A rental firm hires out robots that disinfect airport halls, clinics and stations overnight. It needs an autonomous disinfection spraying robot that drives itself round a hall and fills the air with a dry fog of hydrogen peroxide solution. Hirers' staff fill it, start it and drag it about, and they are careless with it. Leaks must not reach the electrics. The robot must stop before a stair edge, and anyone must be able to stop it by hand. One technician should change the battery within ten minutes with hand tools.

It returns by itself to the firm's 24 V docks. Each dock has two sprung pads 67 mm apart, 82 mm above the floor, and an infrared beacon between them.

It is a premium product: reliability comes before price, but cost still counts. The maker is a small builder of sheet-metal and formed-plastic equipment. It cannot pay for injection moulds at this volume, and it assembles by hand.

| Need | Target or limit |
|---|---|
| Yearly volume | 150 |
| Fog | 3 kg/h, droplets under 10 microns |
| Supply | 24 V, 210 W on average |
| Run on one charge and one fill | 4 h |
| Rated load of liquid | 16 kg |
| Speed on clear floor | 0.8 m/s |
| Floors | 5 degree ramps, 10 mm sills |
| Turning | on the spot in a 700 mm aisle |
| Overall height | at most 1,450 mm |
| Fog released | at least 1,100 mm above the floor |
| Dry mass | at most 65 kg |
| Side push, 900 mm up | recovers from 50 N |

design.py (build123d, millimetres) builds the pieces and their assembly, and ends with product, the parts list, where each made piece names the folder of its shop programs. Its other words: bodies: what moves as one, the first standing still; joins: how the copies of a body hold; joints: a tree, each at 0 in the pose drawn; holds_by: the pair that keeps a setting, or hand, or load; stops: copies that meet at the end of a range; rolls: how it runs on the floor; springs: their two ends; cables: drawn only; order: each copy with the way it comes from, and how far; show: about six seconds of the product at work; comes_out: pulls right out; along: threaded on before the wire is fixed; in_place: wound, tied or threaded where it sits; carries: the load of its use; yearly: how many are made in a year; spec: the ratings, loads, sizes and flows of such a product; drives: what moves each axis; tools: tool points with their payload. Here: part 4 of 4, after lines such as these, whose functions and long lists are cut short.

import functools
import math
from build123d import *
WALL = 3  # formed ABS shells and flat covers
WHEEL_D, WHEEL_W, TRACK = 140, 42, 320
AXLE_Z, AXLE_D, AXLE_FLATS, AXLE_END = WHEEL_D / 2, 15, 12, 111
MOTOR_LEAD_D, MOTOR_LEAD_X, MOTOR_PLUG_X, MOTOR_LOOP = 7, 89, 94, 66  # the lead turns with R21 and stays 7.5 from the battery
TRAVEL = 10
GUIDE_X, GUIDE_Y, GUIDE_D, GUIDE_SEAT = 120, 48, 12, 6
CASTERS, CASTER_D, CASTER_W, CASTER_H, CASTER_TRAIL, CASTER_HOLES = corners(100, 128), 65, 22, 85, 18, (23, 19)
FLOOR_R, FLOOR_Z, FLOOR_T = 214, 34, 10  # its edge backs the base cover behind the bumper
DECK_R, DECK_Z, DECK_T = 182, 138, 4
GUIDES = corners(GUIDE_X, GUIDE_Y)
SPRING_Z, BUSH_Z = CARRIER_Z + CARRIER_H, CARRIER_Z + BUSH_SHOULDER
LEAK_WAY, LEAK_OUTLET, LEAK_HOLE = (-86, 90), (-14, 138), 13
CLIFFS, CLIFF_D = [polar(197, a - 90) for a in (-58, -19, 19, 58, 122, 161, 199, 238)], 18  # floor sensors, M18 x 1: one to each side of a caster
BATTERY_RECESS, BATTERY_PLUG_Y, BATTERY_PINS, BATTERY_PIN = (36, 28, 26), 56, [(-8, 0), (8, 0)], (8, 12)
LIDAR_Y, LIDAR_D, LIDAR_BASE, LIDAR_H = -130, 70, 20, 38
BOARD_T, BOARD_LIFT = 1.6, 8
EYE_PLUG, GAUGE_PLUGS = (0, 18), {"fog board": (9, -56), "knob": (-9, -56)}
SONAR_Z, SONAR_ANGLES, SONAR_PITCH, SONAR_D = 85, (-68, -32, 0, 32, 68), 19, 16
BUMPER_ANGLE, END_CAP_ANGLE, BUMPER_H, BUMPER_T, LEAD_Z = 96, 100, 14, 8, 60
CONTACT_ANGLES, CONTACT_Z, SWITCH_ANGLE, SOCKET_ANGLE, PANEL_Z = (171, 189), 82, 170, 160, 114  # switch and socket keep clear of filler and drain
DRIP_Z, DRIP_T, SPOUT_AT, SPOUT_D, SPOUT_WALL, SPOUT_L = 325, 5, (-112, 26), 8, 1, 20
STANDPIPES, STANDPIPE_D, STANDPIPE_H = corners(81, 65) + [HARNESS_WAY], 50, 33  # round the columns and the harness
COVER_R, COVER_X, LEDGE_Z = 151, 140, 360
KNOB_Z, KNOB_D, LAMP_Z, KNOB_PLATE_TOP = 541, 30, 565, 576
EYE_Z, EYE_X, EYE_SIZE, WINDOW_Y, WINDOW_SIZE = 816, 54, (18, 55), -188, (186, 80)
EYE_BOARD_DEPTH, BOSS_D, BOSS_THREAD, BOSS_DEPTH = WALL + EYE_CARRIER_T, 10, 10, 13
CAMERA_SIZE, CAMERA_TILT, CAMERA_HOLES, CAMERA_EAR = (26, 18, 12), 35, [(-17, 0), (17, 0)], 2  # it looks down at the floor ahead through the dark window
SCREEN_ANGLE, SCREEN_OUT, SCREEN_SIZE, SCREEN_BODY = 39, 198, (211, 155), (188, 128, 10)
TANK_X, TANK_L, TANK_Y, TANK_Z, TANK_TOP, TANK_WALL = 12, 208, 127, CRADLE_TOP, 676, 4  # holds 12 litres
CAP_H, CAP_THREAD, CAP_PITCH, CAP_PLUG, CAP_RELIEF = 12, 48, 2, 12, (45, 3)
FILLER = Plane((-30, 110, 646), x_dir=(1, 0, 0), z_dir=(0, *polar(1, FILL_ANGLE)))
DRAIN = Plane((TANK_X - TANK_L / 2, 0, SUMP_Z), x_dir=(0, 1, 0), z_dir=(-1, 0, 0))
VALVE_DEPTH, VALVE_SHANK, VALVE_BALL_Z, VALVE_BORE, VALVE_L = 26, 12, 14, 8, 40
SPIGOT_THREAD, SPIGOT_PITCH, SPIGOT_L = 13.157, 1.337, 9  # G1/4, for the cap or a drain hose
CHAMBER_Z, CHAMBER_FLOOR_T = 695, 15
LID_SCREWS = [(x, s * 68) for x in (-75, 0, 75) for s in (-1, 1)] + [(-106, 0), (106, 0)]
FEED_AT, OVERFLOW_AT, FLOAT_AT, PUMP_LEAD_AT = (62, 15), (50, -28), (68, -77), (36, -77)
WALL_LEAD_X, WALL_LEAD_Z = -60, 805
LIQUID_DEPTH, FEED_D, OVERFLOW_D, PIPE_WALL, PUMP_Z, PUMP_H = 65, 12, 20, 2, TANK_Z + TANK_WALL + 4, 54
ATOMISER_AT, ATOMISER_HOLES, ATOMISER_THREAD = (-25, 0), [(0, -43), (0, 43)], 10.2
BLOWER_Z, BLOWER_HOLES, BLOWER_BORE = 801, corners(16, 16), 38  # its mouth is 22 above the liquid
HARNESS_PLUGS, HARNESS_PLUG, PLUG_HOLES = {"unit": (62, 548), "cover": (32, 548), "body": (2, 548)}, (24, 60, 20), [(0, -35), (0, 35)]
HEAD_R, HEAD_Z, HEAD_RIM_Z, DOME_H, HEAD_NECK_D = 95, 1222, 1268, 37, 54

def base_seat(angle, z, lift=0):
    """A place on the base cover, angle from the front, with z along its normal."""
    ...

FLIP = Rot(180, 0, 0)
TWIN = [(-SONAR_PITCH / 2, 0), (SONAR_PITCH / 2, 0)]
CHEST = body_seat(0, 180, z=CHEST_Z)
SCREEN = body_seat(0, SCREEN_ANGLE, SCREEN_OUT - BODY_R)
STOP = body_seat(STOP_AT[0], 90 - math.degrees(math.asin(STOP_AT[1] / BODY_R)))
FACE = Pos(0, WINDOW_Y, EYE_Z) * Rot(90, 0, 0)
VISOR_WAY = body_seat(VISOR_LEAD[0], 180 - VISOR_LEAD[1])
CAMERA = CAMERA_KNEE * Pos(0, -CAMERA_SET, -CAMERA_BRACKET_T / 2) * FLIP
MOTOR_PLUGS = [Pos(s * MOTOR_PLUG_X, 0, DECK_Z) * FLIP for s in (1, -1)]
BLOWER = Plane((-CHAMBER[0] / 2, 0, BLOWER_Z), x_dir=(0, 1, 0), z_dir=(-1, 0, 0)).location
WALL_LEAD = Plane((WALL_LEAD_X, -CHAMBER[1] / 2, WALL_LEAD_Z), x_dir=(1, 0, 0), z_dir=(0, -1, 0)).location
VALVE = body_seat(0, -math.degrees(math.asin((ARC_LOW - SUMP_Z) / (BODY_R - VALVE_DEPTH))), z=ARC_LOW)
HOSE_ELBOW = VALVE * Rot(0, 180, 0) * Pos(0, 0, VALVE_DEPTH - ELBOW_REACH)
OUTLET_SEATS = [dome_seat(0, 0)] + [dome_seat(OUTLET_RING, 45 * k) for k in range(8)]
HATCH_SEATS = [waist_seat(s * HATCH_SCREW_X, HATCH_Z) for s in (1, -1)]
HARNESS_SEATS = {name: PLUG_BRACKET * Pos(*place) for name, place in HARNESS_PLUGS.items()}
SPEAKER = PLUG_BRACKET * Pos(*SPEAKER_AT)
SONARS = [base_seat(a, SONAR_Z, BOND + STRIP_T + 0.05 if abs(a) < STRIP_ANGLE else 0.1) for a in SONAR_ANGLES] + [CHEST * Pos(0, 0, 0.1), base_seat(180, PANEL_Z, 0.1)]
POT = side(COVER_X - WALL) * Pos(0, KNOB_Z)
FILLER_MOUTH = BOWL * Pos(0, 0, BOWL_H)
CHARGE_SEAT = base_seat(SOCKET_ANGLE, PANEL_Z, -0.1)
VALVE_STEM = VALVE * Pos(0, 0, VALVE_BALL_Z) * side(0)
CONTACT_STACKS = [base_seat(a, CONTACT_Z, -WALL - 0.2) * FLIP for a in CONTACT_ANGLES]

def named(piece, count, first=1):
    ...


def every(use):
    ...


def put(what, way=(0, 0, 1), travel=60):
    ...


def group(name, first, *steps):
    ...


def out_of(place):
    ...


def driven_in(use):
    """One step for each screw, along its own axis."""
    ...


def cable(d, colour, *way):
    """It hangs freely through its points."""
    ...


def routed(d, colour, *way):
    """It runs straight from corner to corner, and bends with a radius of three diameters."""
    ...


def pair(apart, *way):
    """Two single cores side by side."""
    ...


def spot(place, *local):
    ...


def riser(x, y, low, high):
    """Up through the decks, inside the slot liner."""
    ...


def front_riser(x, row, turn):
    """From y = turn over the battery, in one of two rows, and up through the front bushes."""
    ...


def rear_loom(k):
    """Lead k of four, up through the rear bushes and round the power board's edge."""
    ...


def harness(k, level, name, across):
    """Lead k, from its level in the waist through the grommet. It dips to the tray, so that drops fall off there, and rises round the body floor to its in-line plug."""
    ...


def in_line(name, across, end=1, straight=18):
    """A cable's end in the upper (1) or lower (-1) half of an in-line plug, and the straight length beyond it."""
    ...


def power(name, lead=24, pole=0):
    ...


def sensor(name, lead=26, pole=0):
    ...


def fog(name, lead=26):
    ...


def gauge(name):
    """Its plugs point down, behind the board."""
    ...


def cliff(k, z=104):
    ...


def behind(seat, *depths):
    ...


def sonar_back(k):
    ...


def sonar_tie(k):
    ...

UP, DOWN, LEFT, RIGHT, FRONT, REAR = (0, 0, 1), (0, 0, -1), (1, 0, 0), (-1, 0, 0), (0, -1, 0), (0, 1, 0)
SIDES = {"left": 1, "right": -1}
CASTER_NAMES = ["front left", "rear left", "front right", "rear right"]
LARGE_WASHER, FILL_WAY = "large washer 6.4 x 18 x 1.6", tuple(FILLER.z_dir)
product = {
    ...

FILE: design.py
    "joins": [
        *[[f"Guide bush-{k}", f"Wheel carrier-{(k + 1) // 2}", "glue"] for k in range(1, 5)],  # with retaining compound
        *[[f"{stop}-{k}", f"Guide post-{k}", "press"] for stop in ("Bump stop", "Droop pad") for k in range(1, 5)],
        *[[c, "Base cover-1", "glue"] for c in (*named("Sonar", 5), "Sonar-7", "Dock receiver-1", *named("Charge contact", 2))], ["Sonar-6", "Front shell-1", "glue"],
        *[[c, "Base cover-1", "glue"] for c in ("Sonar strip-1", "Bumper-1", *named("Bumper cap", 2))],
        *[[f"{bush} bush-{k}", deck, "press"] for bush in ("Front cable", "Rear cable", "Hose") for k, deck in enumerate(("Lidar deck-1", "Upper deck-1"), 1)],
        *[[c, "Slot floor-1", "glue"] for c in ("Slot liner-1", *named("Cover spacer", 4))],
        ["Waist flange-1", "Waist-1", "glue"], ["Neck band-1", "Waist-1", "glue"], ["Hatch seal-1", "Hatch-1", "glue"], *[[c, "Waist-1", "crimp"] for c in named("Hatch nut", 2)],
        *[[c, "Drip tray-1", "glue"] for c in ("Neck band-1", "Spout-1", *named("Standpipe", len(STANDPIPES)))],
        # The shell's halves are bonded bare over two strips; the seam is filled and the body painted before anything electric goes in
        ["Front shell-1", "Rear shell-1", "glue"], *[[f"Shell rib-{k}", "Rear shell-1" if k < 3 else "Front shell-1", "glue"] for k in range(1, 5)],
        *[[f"Rib insert-{k}", f"Shell rib-{(k + 1) // 2}", "press"] for k in range(1, 9)],  # knurled and set with heat
        ["Label-1", "Front shell-1", "glue"], ["Stop ring-1", "Front shell-1", "glue"], *[[c, half, "glue"] for c in ("Mast collar-1", *named("Ledge", 2), *named("Seam strip", 2)) for half in ("Front shell-1", "Rear shell-1")],
        *[[f"{s} blend-{k}", half, "glue"] for s in ("Left", "Right") for k, half in enumerate(("Front shell-1", "Rear shell-1"), 1)],
        *[[c, "Eye carrier-1", "glue"] for c in ("Visor-1", "Eye window-1", *named("Eye diffuser", 2))],  # the window is taped on, over the visor's screws
        *[[c, "Front shell-1", "glue"] for c in named("Visor boss", 2)],
        ["Screen housing-1", "Rear shell-1", "glue"], ["Screen frame-1", "Screen housing-1", "glue"], ["Filler collar-1", "Rear shell-1", "glue"], ["Drip lip-1", "Rear shell-1", "glue"],
        ["Filler neck-1", "Filler bowl-1", "glue"],  # solvent cement
        ["Socket cap-1", "Charge socket-1", "press"], ["Harness grommet-1", f"Standpipe-{len(STANDPIPES)}", "press"], *[[f"Column boot-{k}", f"Column-{k}", "press"] for k in range(1, 5)],
        # Hot-gas fillet welds, made in a jig
        ["Drain boss-1", "Tank-1", "weld"], *[[c, "Chamber floor-1", "weld"] for c in ("Chamber wall-1", "Feed pipe-1", "Overflow pipe-1")],
        ["Chamber rim-1", "Chamber wall-1", "weld"], ["Splash guard-1", "Chamber wall-1", "weld"], ["Baffle-1", "Chamber lid-1", "weld"], ["Mast socket-1", "Chamber lid-1", "weld"],
        ["Pump-1", "Feed pipe-1", "press"], ["Filler grommet-1", "Tank-1", "press"], ["Filler neck-1", "Filler grommet-1", "press"],  # held by a grab ring, a lip and a groove
        ["Drain hose-1", "Drain elbow-1", "press"], ["Drain hose-1", "Hose elbow-1", "press"], ["Hose elbow-1", "Drain valve-1", "press"],  # held by grab rings
        ["Head spigot-1", "Mast-1", "glue"], ["Head cone-1", "Head spigot-1", "glue"], ["Head dome-1", "Head cone-1", "glue"],
        *[[c, "Head dome-1", "glue"] for c in named("Outlet", 9)],
        ["Vent grille-1", "Right cover-1", "glue"], ["Gauge panel-1", "Left cover-1", "glue"], ["Blanking plug-1", "Left cover-1", "press"],
        *[[c, "Gauge panel-1", "glue"] for c in ("Level window-1", "Gauge carrier-1", "Knob plate-1", "Lamp-1")], ["Knob-1", "Potentiometer shaft-1", "press"],
    ],
    "joints": [
        # A wheel rises over a sill and drops into a dip
        *[{"name": f"{s} suspension", "type": "slide", "on": "frame", "moves": f"{s} carrier", "at": [k * GUIDE_X, 0, AXLE_Z], "axis": UP, "range": [-TRAVEL, TRAVEL]} for s, k in SIDES.items()],
        *[{"name": f"{s} wheel", "type": "hinge", "on": f"{s} carrier", "moves": f"{s} wheel", "at": [k * TRACK / 2, 0, AXLE_Z], "axis": LEFT} for s, k in SIDES.items()],
        *[{"name": f"{c} swivel", "type": "hinge", "on": "frame", "moves": f"{c} fork", "at": [x, y, CASTER_H - 8], "axis": UP} for c, (x, y) in zip(CASTER_NAMES, CASTERS)],
        *[{"name": f"{c} caster", "type": "hinge", "on": f"{c} fork", "moves": f"{c} caster", "at": [x, y + CASTER_TRAIL, CASTER_D / 2], "axis": LEFT} for c, (x, y) in zip(CASTER_NAMES, CASTERS)],
        {"name": "lidar scan", "type": "hinge", "on": "frame", "moves": "lidar head", "at": [0, LIDAR_Y, DECK_Z + LIDAR_BASE], "axis": UP},
        {"name": "fog rate", "type": "hinge", "on": "frame", "moves": "knob", "at": [COVER_X, 0, KNOB_Z], "axis": LEFT, "range": [-135, 135], "holds_by": ["Potentiometer-1", "Potentiometer shaft-1"]},
        {"name": "filler cap", "type": "screw", "on": "frame", "moves": "filler cap", "at": spot(FILLER_MOUTH, 0, 0, 0), "axis": UP, "pitch": CAP_PITCH, "range": [0, 1800], "comes_out": True},
        {"name": "drain", "type": "hinge", "on": "frame", "moves": "drain lever", "at": spot(VALVE_STEM, 0, 0, 0), "axis": LEFT, "range": [0, 90], "holds_by": ["Drain valve-1", "Drain lever-1"]},
        {"name": "drain cap", "type": "screw", "on": "frame", "moves": "drain cap", "at": spot(VALVE, 0, 0, VALVE_L), "axis": out_of(VALVE), "pitch": SPIGOT_PITCH, "range": [0, 3600], "comes_out": True},
    ],
    "stops": [{"joint": f"{s} suspension", "at": end, "between": pair} for k, s in enumerate(SIDES, 1)
              for end, pair in ((TRAVEL, [f"Guide bush-{2 * k}", f"Bump stop-{2 * k}"]), (-TRAVEL, [f"Wheel carrier-{k}", f"Droop pad-{2 * k}"]))],
    "springs": [{"copy": f"Spring-{k}", "from": ["left carrier" if x > 0 else "right carrier", [x, y, SPRING_Z]], "to": ["frame", [x, y, DECK_Z]]} for k, (x, y) in enumerate(GUIDES, 1)],
    # Speed: up to 0.8 m/s only on floor that the camera has seen for 1 m ahead of the casters; with 0.2 s of delay, the ramp stops it in 560 mm. Elsewhere it is 0.25 m/s,
    #   from which a floor sensor and the brakes stop it in 43 mm (the sensors lead the casters by 76, or 47 at a slanting edge), and 0.05 m/s on a down ramp or in reverse, which is barred down a ramp
    "drives": [*[{"joint": f"{s} wheel", "by": [f"Hub motor stator-{k}", f"Hub motor rotor-{k}"], "rated": 3, "peak": 8, "speed": 654, "brake": True} for k, s in enumerate(SIDES, 1)],
               {"joint": "lidar scan", "by": ["Lidar base-1", "Lidar head-1"], "rated": 0.005, "peak": 0.015, "speed": 3600, "brake": False}],
    "rolls": {"along": FRONT, "wheels": [*[[f"{s} wheel", f"Tyre-{k}"] for k, s in enumerate(SIDES, 1)], *[[f"{c} caster", f"Caster wheel-{k}"] for k, c in enumerate(CASTER_NAMES, 1)]]},
    "tools": [{"on": "Tank-1", "at": [TANK_X, 0, (TANK_Z + TANK_TOP) / 2], "payload_kg": 16}],
    "carries": [{"on": ["Tank-1"], "newtons": 160}],
    # Supply rails
    #   24 V (29.4 charged), 35 Ah battery, 50 A: straight to the power board. The dock contacts and the socket charge it, switched on or off,
    #     each through its own ideal diode and then a 10 A fuse; the sensor board sees either, and keeps the drives off while the cord is in
    #   24 V logic, fuse 5 A, main switch: computer (speaker, screen data, and the floor camera by USB); 12 V, 2 A: relay coils, screen, eyes and floor sensors; 5 V, 2 A: sensor board, lidar, sonars, dock receiver
    #   24 V drives, fuse 30 A, relays K1 and K2 (30 A each) in series, precharged through relay K4: wheel driver; a cable with phases, Hall sensors, encoder and brake runs to each hub motor
    #   24 V brakes, fuse 2 A, relay K1 and two transistors in series: 0.4 A lifts each brake; without it their springs hold the wheels
    #   24 V fog, fuse 10 A, relays K3 and K5 in series: converter (48 V, 3.2 A, atomiser) and fog board (pump 0.2 A, blower 0.35 A, level sender, gauge, knob, lamp, converter enable)
    #   One channel of the stop button feeds the coils of K1 and K3, the other those of K2, K4 and K5 and a brake transistor: either alone cuts drives, brakes and fog, while the computer stays on.
    #     The sensor board also drops them all for the bumper, a floor sensor or a silent computer, and closes them only after a reset on the screen and a check that none has welded; the fog board wakes with all off
    # Leads end in keyed plugs or on terminals, and are tied to the columns and the brackets; ties and the boards' plugs aren't drawn
    "cables": [
        *[routed(5, colour, (pole, BATTERY_PLUG_Y + 10, 116), (pole, 84, 116), *riser(pole - 8, 125, 116, 213), power("battery", pole=-pole)[0]) for colour, pole in (("red", 3.6), ("black", -3.6))],
        # The dock contacts and the socket each have two cores of 1.5 mm2, for the 10 A of their fuse
        *[routed(3, colour, spot(stack, 0, -14, 7.8), (24 * s, 170, 99), *riser(5 + 2 * s, 129, 116, 208 - 2 * s), *power("dock", 34, -2.5 * s)[::-1])
          for colour, stack, s in zip(("black", "red"), CONTACT_STACKS, (1, -1))],
        *[routed(3, colour, *behind(CHARGE_SEAT * Pos(-2 * s, 0), 16, 27), (42 + 2 * s, 160 - s, 120), *riser(15 + 1.5 * s, 120 - s, 124, 219 - 2 * s), *power("socket", 33 + 3 * s, -2.5 * s)[::-1])
          for colour, s in (("black", 1), ("red", -1))],
        routed(4, "black", *behind(base_seat(SWITCH_ANGLE, PANEL_Z), 16, 30), *riser(11, 125, 118, 214), (70, 131, 222), (66, 116, 282), *power("switch", 27)[::-1]),

        *[routed(5, colour, *power("drives", 36 - pole, pole), (-94 + pole, 112 - pole, 236), (-93 + pole, 34 + pole, 292), (-18 - pole, 56, 286 - pole), (-18 - pole, 56, 228))
          for colour, pole in (("red", 3.6), ("black", -3.6))],
        # A motor's lead is clipped to its carrier behind the first bend; the loop ahead of the clip takes the wheel's travel. It parts at a plug that is reached from the battery's bay
        *[routed(MOTOR_LEAD_D, "black", *[(f"{s} carrier", (k * x, y, AXLE_Z)) for x, y in ((AXLE_END, 0), (MOTOR_LEAD_X, 0), (MOTOR_LEAD_X, -MOTOR_LOOP))],
                 *[spot(seat, 0, y, 11) for y in (MOTOR_LOOP, HARNESS_PLUG[1] / 2)]) for (s, k), seat in zip(SIDES.items(), MOTOR_PLUGS)],
        *[routed(MOTOR_LEAD_D, "black", *[spot(seat, 0, -y, 11) for y in (HARNESS_PLUG[1] / 2, 74)], *riser(k * 13.5, 112, 117, 203), (k * 108, 114, 203), (k * 106, 32, 268), (k * 44, 56, 272), (k * 44, 56, 228))
          for k, seat in zip(SIDES.values(), MOTOR_PLUGS)],
        # The brake's two cores leave the motor's lead at the driver
        *[routed(3, "black", *power("brakes", 21, -2 * k), (2 * k - 56, 108, 307), (2 * k - 52, 72 - 8 * (1 - k), 305), *[(k * 51, 56, 305)] * (k > 0), (k * 51, 56, 228)) for k in SIDES.values()],
        routed(5, "black", *power("fog", 32), (98, 106, 256), (100, 14, 314), (-50, 18, 306), (-102, 30, 268), (-102, 30, 229)),
        routed(4, "black", *power("fog", 27), (116, 84, 244), (126, 0, 252), *fog("power", 34)[::-1]),
        routed(4, "black", *power("logic", 26, -4), (18, 114, 312), (18, 60, 312), (-30, -66, 276), (-30, -66, 239)),
        routed(5, "black", *power("sensors", 27), (-31, 116, 318), *sensor("power", 75)[::-1]),
        # The harness to the body parts at three in-line plugs behind the right cover: fog unit, left cover with camera, and body
        routed(5, "black", (-110, 30, 229), (-110, 30, 256), *harness(3, 284, "unit", 5)),
        routed(5, "black", *fog("unit", 84), *harness(4, 284, "unit", -5)),
        routed(4, "grey", *fog("cover", 90), *harness(8, 292, "cover", 0)),
        routed(3, "yellow", *power("stop", 22), (-4, 110, 308), (-8, 30, 312), *harness(1, 314, "body", -8)),
        routed(3, "black", *power("logic", 24, 4), (10, 112, 308), (2, 24, 312), *harness(0, 310, "body", -4)),
        routed(4, "grey", (36, -66, 239), (36, -66, 290), *harness(6, 300, "body", 0)),
        routed(4, "grey", (44, -66, 239), (44, -66, 298), (-50, -46, 294), *harness(5, 292, "cover", -7)),
        routed(3, "grey", (-42, -66, 239), (-42, -66, 300), *harness(7, 308, "body", 4)),
        routed(4, "grey", *sensor("body", 54), *harness(2, 300, "body", 8)),
        routed(5, "black", *in_line("unit", 5, 1, 130), (-116, -104, WALL_LEAD_Z), *behind(WALL_LEAD, -42, 30), *[(ATOMISER_AT[0] - 53, 0, CHAMBER_Z + up) for up in (62, 48)]),
        routed(4, "black", *in_line("unit", 0, 1, 156), (-90, -74, 736), *[(*PUMP_LEAD_AT, CHAMBER_Z + up) for up in (42, -30)], (44, -30, 520), (FEED_AT[0] - 8, 2, PUMP_Z + PUMP_H - 16)),
        cable(4, "grey", *in_line("unit", -4), (-125, -62, 690), (-114, -76, 734), (-70, -82, 750), (44, -82, 752), (*FLOAT_AT, CHAMBER_Z + 26), (*FLOAT_AT, CHAMBER_Z + 3)),
        *pair((0, 1.4, 0), spot(HARNESS_SEATS["unit"], -8, 30, 11), (-122, -52, 620), (-120, -10, 720), (-118, 14, BLOWER_Z - 20)),
        cable(4, "grey", *in_line("cover", 0), (-128, -50, 640), (-124, -100, 690), (-90, -114, 710), (0, -114, 712), (104, -114, 708), (128, -113, 672), (135, -88, 622), (130, -60, 594), (126, -30, 574), (125, 0, 572), *gauge("fog board")[::-1]),
        routed(4, "grey", *gauge("knob"), (124, -26, 550), (126, -26, 510), *[spot(POT, 0, -down, -3) for down in (31, 14)]),
        *pair((0, 2.5, 0), spot(POT, 4, -13, -3), (126, 14, 545), (127, 4, 562), (COVER_X - WALL - 4, 0, LAMP_Z)),
        cable(3, "yellow", *in_line("body", -8), (-122, 30, 700), (-121, 46, 820), (-119, 48, 846), (-90, 50, 866), (0, 50, 880), (56, 36, 882), spot(STOP, 0, 8, -28)),
        *[cable(d, colour, *in_line("body", across), (-124, 36 + across, 690), (-112, 84 + across, 764), (-60, 108 + across, 800), *[spot(SCREEN, across, 0, -depth) for depth in (36, SCREEN_BODY[2])])
          for d, colour, across in ((3, "black", -4), (4, "grey", 0))],
        *pair((1.4, 0, 0), *in_line("body", 4), (-124, 18, 604), (-124, 42, 584), spot(SPEAKER, 0, 21, 8)),
        routed(3, "grey", *in_line("body", 8), (-128, -30, 700), (-116, -104, 756), (-70, -144, 756), *behind(CHEST * Pos(*TWIN[0]), 30, 14)),
        *[core for k in (1, -1) for core in pair((1, 1, 0), spot(HARNESS_SEATS["body"], 8 + 2 * k, 30, 16), (-127, -12 - 2 * k, 620), (-126, -40 - 2 * k, 720), (-108, -110 - 2 * k, 772), (-40, -112, 812 - 2 * k),
                *[spot(VISOR_WAY, 4 * k, 0, out) for out in (-16, 2)], (k * 16, -148, 855), (k * 40, -154, 846),
                *[spot(FACE, k * EYE_X, EYE_PLUG[1], -EYE_BOARD_DEPTH - BOARD_T - lead) for lead in (12, 0)])],
        routed(4, "grey", *in_line("cover", -7, 1, 90), (-120, -112, 776), (-50, -112, 826), *behind(VISOR_WAY, 26, -5), spot(CAMERA, 0, 0, CAMERA_SIZE[2])),
        # Data in the waist, and the sensors of the base. The lidar's lead hangs in its well, long enough to be plugged in under the floor plate
        routed(3, "grey", *sensor("computer", 38), (-10, -66, 278), (-10, -66, 239)),
        routed(4, "grey", (0, LIDAR_Y, DECK_Z + 5), (0, LIDAR_Y, 52), (0, -102, 52), (0, -102, 118), *front_riser(0, 1, -80), *sensor("lidar")[::-1]),
        cable(3, "grey", (10, -66, 239), (10, -52, 256), (8, -30, 248), (5, -20, 228)),
        cable(3, "grey", (24, -66, 239), (32, -62, 258), (80, -36, 266), (126, -10, 250), *fog("computer")[::-1]),
        cable(2, "grey", *fog("converter"), (118, 18, 256), (60, 4, 286), (-60, 4, 286), (-108, 24, 260), (-116, 30, 229)),
        routed(3, "grey", *sonar_back(2), (-43, -178, 118), (-43, -88, 128), *front_riser(0, 0, -87), *sensor("sonars", 32)[::-1]),
        *[routed(3, "grey", *sonar_back(a), sonar_tie(a), spot(base_seat((SONAR_ANGLES[a] + SONAR_ANGLES[b]) / 2, 112), 0, 0, -14), sonar_tie(b), *sonar_back(b)[::-1]) for a, b in ((2, 1), (1, 0), (2, 3), (3, 4))],
        *[routed(3, "grey", *cliff(k), (s * 124, -112, 104), (s * 60, -82, 128), *front_riser(s * 3.5, 0, -78), *sensor("cliffs", 32, s * 5.5)[::-1]) for k, s in ((0, -1), (3, 1))],
        *[routed(3, "grey", *cliff(k), (s * 44, -168, 104), (s * 44, -85, 118), *front_riser(s * 4, 1, -82), *sensor("cliffs", 24, s * 2)[::-1]) for k, s in ((1, -1), (2, 1))],
        # The four rear floor sensors share one lead of six cores, which is tied under the caster bar
        routed(3, "grey", *cliff(5, 72), (10, 186, 72), (10, 186, 100), *rear_loom(0), *sensor("rear", 60, 4)[::-1]),
        routed(3, "grey", *cliff(6, 72), (-40, 180, 72), (40, 180, 72), *cliff(5, 72)[::-1]),
        *[routed(3, "grey", *cliff(a, 74), (s * 122, 155, 74), *cliff(b, 74)[::-1]) for a, b, s in ((4, 5, 1), (7, 6, -1))],
        routed(3, "grey", *behind(base_seat(180, CONTACT_Z), 14, 27), (1, 185, 100), *rear_loom(1), *sensor("rear", 60, 7.5)[::-1]),
        routed(3, "grey", *sonar_back(6), *rear_loom(2), *sensor("rear", 60, -2)[::-1]),
        *pair((0, 1, 1), spot(base_seat(BUMPER_ANGLE - 0.4, LEAD_Z - 11), 0, 0, 2), spot(base_seat(END_CAP_ANGLE - 1.5, LEAD_Z - 10.5), 0, 0, 2), spot(base_seat(END_CAP_ANGLE, LEAD_Z), 0, -1, 2),
              *[spot(base_seat(a, z), 0, 0, -10) for a, z in ((END_CAP_ANGLE, LEAD_Z), (104, 72), (114, 96))], (160, 110, 104), (110, 126, 104), (40, 112, 104), (6, 99, 114), *riser(3, 97, 136, 188),
              (12, 97, 198), (70, 98, 199), (86, 96, 216), (79, 88, 286), (62, 80, 300), (54, 30, 296), (44, 4, 280), *sensor("bumper", 18)[::-1]),
        # The drip tray's hose, to the floor
        routed(10, "grey", (*SPOUT_AT, DRIP_Z - 4), (*SPOUT_AT, 290), (-124, 62, 262), *riser(*LEAK_WAY, 104, 226)[::-1], (*LEAK_OUTLET, 102), (*LEAK_OUTLET, FLOOR_Z - 4)),
    ],
    # Service: the fuses and the power board's plugs lie behind the hatch; the tank drains by the capped valve above it, through a hose. With both covers, mast and filler off,
    # and its keeper, plug and hose undone, the fog unit slides out to the left; the body then lifts off its columns. On a stand, the battery drops off its plug on its tray (4 screws),
    # and the lidar out of its well (3 more). With the floor plate off (8 more; its sensors unplug through the caster wells), a wheel comes down its posts, and its lead parts under the deck.
    "order": [
        {"put": ["Floor plate-1"]}, put(named("Cliff sensor", len(CLIFFS))), put(named("Bar spacer", 4)), put(every("Prop screw"), DOWN),
        *[group(f"{end} bar", f"Caster bar-{bar}", put([f"Deck post-{k + n}" for k in ends for n in (0, 4)]), put([f"Post screw-{k + n}" for k in ends for n in (0, 4)], DOWN, 20),
                *[step for k in ends for step in (put([f"Caster plate-{k}", f"Caster fork-{k}", f"Caster wheel-{k}"], DOWN), put(named("Caster screw", 4, 4 * k - 3), DOWN, 20))])
          for end, bar, ends in (("rear", 1, (2, 4)), ("front", 2, (1, 3)))],
        put("@rear bar", UP, 110), put("@front bar", UP, 110), put(named("Post screw", 4, 9)),
        put(named("Guide post", 4)), put(every("Guide screw"), DOWN), put(named("Droop pad", 4), UP, 110),
        *[group(f"{s} drive", f"Wheel carrier-{k}", put(named("Guide bush", 2, 2 * k - 1)), put([f"Hub motor stator-{k}", f"Hub motor rotor-{k}", f"Wheel brake-{k}", f"Tyre-{k}"], DOWN), put(f"Axle cap-{k}", DOWN),
                put(named("Axle screw", 2, 2 * k - 1)), put(f"Lead clip-{k}"), put(f"Clip screw-{k}")) for k, s in enumerate(SIDES, 1)],
        put("@left drive", UP, 150), put("@right drive", UP, 150), put(named("Bump stop", 4)), put(named("Spring", 4)),
        group("deck", "Lidar deck-1", put(["Front cable bush-1", "Rear cable bush-1", "Hose bush-1"]), put(named("Slot post", 4)), put(named("Deck screw", 4, 13), DOWN),
              put(["Battery plug-1", *named("Motor plug", 2)], DOWN), put(every("Deck plug screw"), DOWN)),
        put("@deck"), put(named("Deck screw", 12)),
        # The base cover is wired on the bench. Its leads run on to the waist: they are fed up through the bushes while it is held above its place, and drawn through as it is lowered
        group("base cover", "Base cover-1", put("Sonar strip-1", FRONT), *[put(f"Sonar-{k + 1}", out_of(SONARS[k]), 30) for k in (0, 1, 2, 3, 4, 6)], put("Bumper-1", UP, 120),
              put("Bumper cap-1", out_of(base_seat(END_CAP_ANGLE, LEAD_Z))), put("Bumper cap-2", out_of(base_seat(-END_CAP_ANGLE, LEAD_Z))), put("Dock receiver-1", out_of(base_seat(180, CONTACT_Z)), 30),
              *[step for k, stack in enumerate(CONTACT_STACKS, 1) for step in (put(f"Charge contact-{k}", out_of(stack * FLIP), 30),
                *[put(f"Contact {piece}", out_of(stack), 20) for piece in (f"washer-{k}", f"nut-{k}", f"lug-{k}", f"spring washer-{k}", f"nut-{k + 2}")])],
              put("Main switch-1", out_of(base_seat(SWITCH_ANGLE, PANEL_Z))), put("Switch nut-1", out_of(base_seat(SWITCH_ANGLE, PANEL_Z) * FLIP), 20),
              put("Charge socket-1", out_of(CHARGE_SEAT)), put("Socket nut-1", out_of(CHARGE_SEAT * FLIP), 20), put("Socket cap-1", out_of(CHARGE_SEAT), 20)),
        put("@base cover", UP, 160), group("slot floor", "Slot floor-1", put(named("Cover spacer", 4), DOWN), put("Slot liner-1")), put("@slot floor"), put(every("Base screw")),
        group("upper deck", "Upper deck-1", put("Slot roof-1", DOWN), put(every("Roof screw"), DOWN), put(["Front cable bush-2", "Rear cable bush-2", "Hose bush-2"]),
              put(["Computer-1", "Wheel driver-1", "Atomiser converter-1"]), put(every("Unit screw")), put(named("Board spacer", 4, 5)), put("Fog board-1"), put(named("Board screw", 4, 5)),
              put(named("Shelf post", 4)), put("Board shelf-1"), put(every("Shelf screw")), put(named("Board spacer", 4)), put("Sensor board-1"), put(named("Board screw", 4))),
        put("@upper deck"), put(named("Deck screw", 4, 17)), put("Board bracket-1"), put(every("Bracket screw")),
        put(named("Board spacer", 5, 9), REAR), put("Power board-1", REAR), put(named("Board screw", 5, 9), REAR),
        # Here every socket of the base's leads lies open from above: they are plugged in, and the chassis is tried
        group("waist", "Waist-1", put("Waist flange-1", DOWN), put("Neck band-1"), *[put(f"Hatch nut-{k}", out_of(seat), 20) for k, seat in enumerate(HATCH_SEATS, 1)],
              group("tray", "Drip tray-1", put(named("Standpipe", len(STANDPIPES))), put("Spout-1", DOWN)), put("@tray")),
        put("@waist", UP, 220), put(every("Waist screw"), UP, 190), put("Harness grommet-1"),
        group("body", "Body floor-1", put(named("Column", 4), DOWN), put(named("Column screw", 4, 5)), put(named("Column boot", 4), DOWN, 190),
              put("Side frame-1", LEFT), put("Side frame-2", RIGHT), *driven_in("Floor screw"),
              group("rear shell", "Rear shell-1", *[step for k in (1, 2) for step in (put(f"Shell rib-{k}", FRONT), put(named("Rib insert", 2, 2 * k - 1), FRONT))],
                    group("collar", "Filler collar-1", put("Collar seal-1", out_of(FILLER.location * FLIP), 20)), put("@collar", FRONT), put("Drip lip-1", REAR), put(["Left blend-2", "Right blend-2"], DOWN),
                    put("Frame panel-1", FRONT, 160), put(named("Rib screw", 4), FRONT), put(named("Seam strip", 2), FRONT),
                    group("hump", "Screen housing-1", put("Screen frame-1", out_of(SCREEN * FLIP))), put("@hump", out_of(SCREEN))),
              group("front shell", "Front shell-1", *[step for k in (3, 4) for step in (put(f"Shell rib-{k}", REAR), put(named("Rib insert", 2, 2 * k - 1), REAR))],
                    put("Frame panel-2", REAR, 160), put(named("Rib screw", 4, 5), REAR), put(named("Visor boss", 2), FRONT), put(["Left blend-1", "Right blend-1"], DOWN)),
              put("@rear shell", REAR, 200), put("@front shell", FRONT, 200), *driven_in("Panel screw"), put("Ledge-1", LEFT), put("Ledge-2", RIGHT), put("Mast collar-1"),
              # Here the body is filled and painted
              put("Label-1", FRONT), put("Sonar-6", FRONT), put("Touch screen-1", out_of(SCREEN)), put(every("Screen screw"), out_of(SCREEN), 20),
              group("visor", "Eye carrier-1", put(named("Eye board", 2), REAR), put(every("Eye screw"), REAR, 20), put("Camera bracket-1", REAR), put(every("Camera bracket screw"), REAR, 20),
                    put("Floor camera-1", out_of(CAMERA)), put(every("Camera screw"), out_of(CAMERA), 20), put("Visor-1", FRONT, 90), put(named("Eye diffuser", 2), FRONT)),
              put("@visor", FRONT, 90), put(every("Visor screw"), FRONT, 20), put("Eye window-1", FRONT),
              put("Stop ring-1", out_of(STOP)), put(["Stop button-1", "Stop mushroom-1"], out_of(STOP)), put("Stop nut-1", out_of(STOP * FLIP), 40),
              put(["Drain valve-1", "Drain lever-1"], out_of(VALVE), 20), put("Drain nut-1", out_of(HOSE_ELBOW), 110), put("Hose elbow-1", out_of(HOSE_ELBOW), 110), put("Drain cap-1", out_of(VALVE), 20)),
        put("@body", UP, 220), put(named("Column screw", 4), DOWN, 190),
        group("fog unit", "Cradle-1", put(named("Tie rod", 4)), put(named("Tie tube", 4), UP, 310),
              group("tank", "Tank-1", put("Drain boss-1", RIGHT), put("Drain washer-1", RIGHT), put("Drain elbow-1", RIGHT), put("Filler grommet-1", FILL_WAY)), put("@tank", UP, 310), put("Tank gasket-1"),
              group("chamber", "Chamber floor-1", put("Feed pipe-1", DOWN, 100), put("Overflow pipe-1"), put("Chamber wall-1"), put("Chamber rim-1"), put("Pump-1", DOWN), put("Level switch-1", DOWN), put("Gland-1"),
                    put("Gland-2", FRONT), put("Atomiser-1", UP, 140), put(every("Atomiser screw")), put("Splash guard-1"), put("Blower-1", RIGHT), put(every("Blower screw"), RIGHT),
                    put("Lid gasket-1"), put(named("Lid spacer", len(LID_SCREWS))),
                    group("lid", "Chamber lid-1", put("Mast socket-1"), put("Baffle-1", DOWN), put("Mast seal-1")), put("@lid"), put(every("Lid screw"))),
              put("@chamber", UP, 300), put(named("Tie washer", 4)), put(named("Tie nut", 4))),
        {"put": ["@fog unit"], "path": [[0, 0, 4.8], [320, 0, 0]]}, {"put": ["Drain hose-1"], "in_place": "threaded"},
        group("bracket", "Plug bracket-1", put(named("Harness plug", 3), RIGHT), put(every("Plug screw"), RIGHT), put("Speaker-1", RIGHT), put(every("Speaker screw"), RIGHT)),
        {"put": ["@bracket"], "path": [[0, 0, 60], [-60, 0, 0]]}, {"put": ["Cradle keeper-1"], "path": [[0, 0, 60], [60, 0, 0]]}, *driven_in("Cradle screw"),
        group("filler", "Filler neck-1", put("Filler bowl-1", FILL_WAY)), put("@filler", FILL_WAY, 130), put("Bowl screw-1", DOWN, 30), put("Cap seal-1", UP, 20), put("Filler cap-1", UP, 20),
        group("head", "Mast-1", put("Head spigot-1"), put("Head cone-1"), put("Head dome-1"), *[put(f"Outlet-{k}", out_of(seat), 20) for k, seat in enumerate(OUTLET_SEATS, 1)]),
        put("@head", UP, 100), put("Mast screw-1", LEFT, 20),
        group("right cover", "Right cover-1", put("Vent grille-1", LEFT)),
        group("left cover", "Left cover-1", put("Gauge panel-1", RIGHT), put("Level window-1", RIGHT), put("Gauge carrier-1", RIGHT), put("Gauge board-1", RIGHT), put(every("Gauge screw"), RIGHT),
              put("Knob plate-1", LEFT), put("Lamp-1", RIGHT), put("Blanking plug-1", LEFT), put(["Potentiometer-1", "Potentiometer shaft-1"], RIGHT), put("Potentiometer nut-1", LEFT), put("Knob-1", LEFT)),
        put("@left cover", LEFT), put([*named("Cover screw", 7), "Ledge screw-1"], LEFT), put("@right cover", RIGHT), put([*named("Cover screw", 7, 8), "Ledge screw-2"], RIGHT),
        group("lidar", "Lidar plate-1", put(["Lidar base-1", "Lidar head-1"]), put(every("Lidar screw"), DOWN)), put("@lidar", DOWN, 150), put(every("Lidar plate screw"), DOWN, 110),
        group("battery", "Battery tray-1", put("Battery-1"), put(every("Battery screw"), DOWN)), put("@battery", DOWN, 110), put(every("Tray screw"), DOWN),
        group("hatch", "Hatch-1", put("Hatch seal-1", FRONT)), put("@hatch", REAR), *driven_in("Hatch screw"),
    ],
    "show": [
        {"move": {"fog rate": 120, "lidar scan": 360}, "seconds": 1},
        {"light": True, "seconds": 0.5},
        {"move": {"roll": 700, "lidar scan": 1440}, "seconds": 2.5},
        {"move": {**{f"{c} swivel": 180 for c in CASTER_NAMES}, "lidar scan": 1800}, "seconds": 0.8},
        {"move": {"roll": 300, "lidar scan": 2520}, "seconds": 1.5},
    ],
    "spec": {
        "size": [None, None, 1307], "grams": 55000,
        "volts": 24, "watts": 210, "run_hours": 4,
        "flows": [
            {"of": "air", "bar": 0.003, "in": spot(BLOWER, 10, 10, 26), "out": [0, 0, HEAD_RIM_Z + DOME_H], "bore": 8},
            {"of": "water", "bar": 0.1, "in": [*FEED_AT, PUMP_Z + 2], "out": [*FEED_AT, CHAMBER_Z + LIQUID_DEPTH + 10], "bore": 7},
            {"of": "water", "bar": 0.03, "in": spot(DRAIN.location, 0, 0, -2), "out": spot(VALVE, 0, 0, VALVE_L - 2), "open": {"drain": 90, "drain cap": 3600}, "shut": {"drain": 0}, "bore": 7},
        ],
    },
}
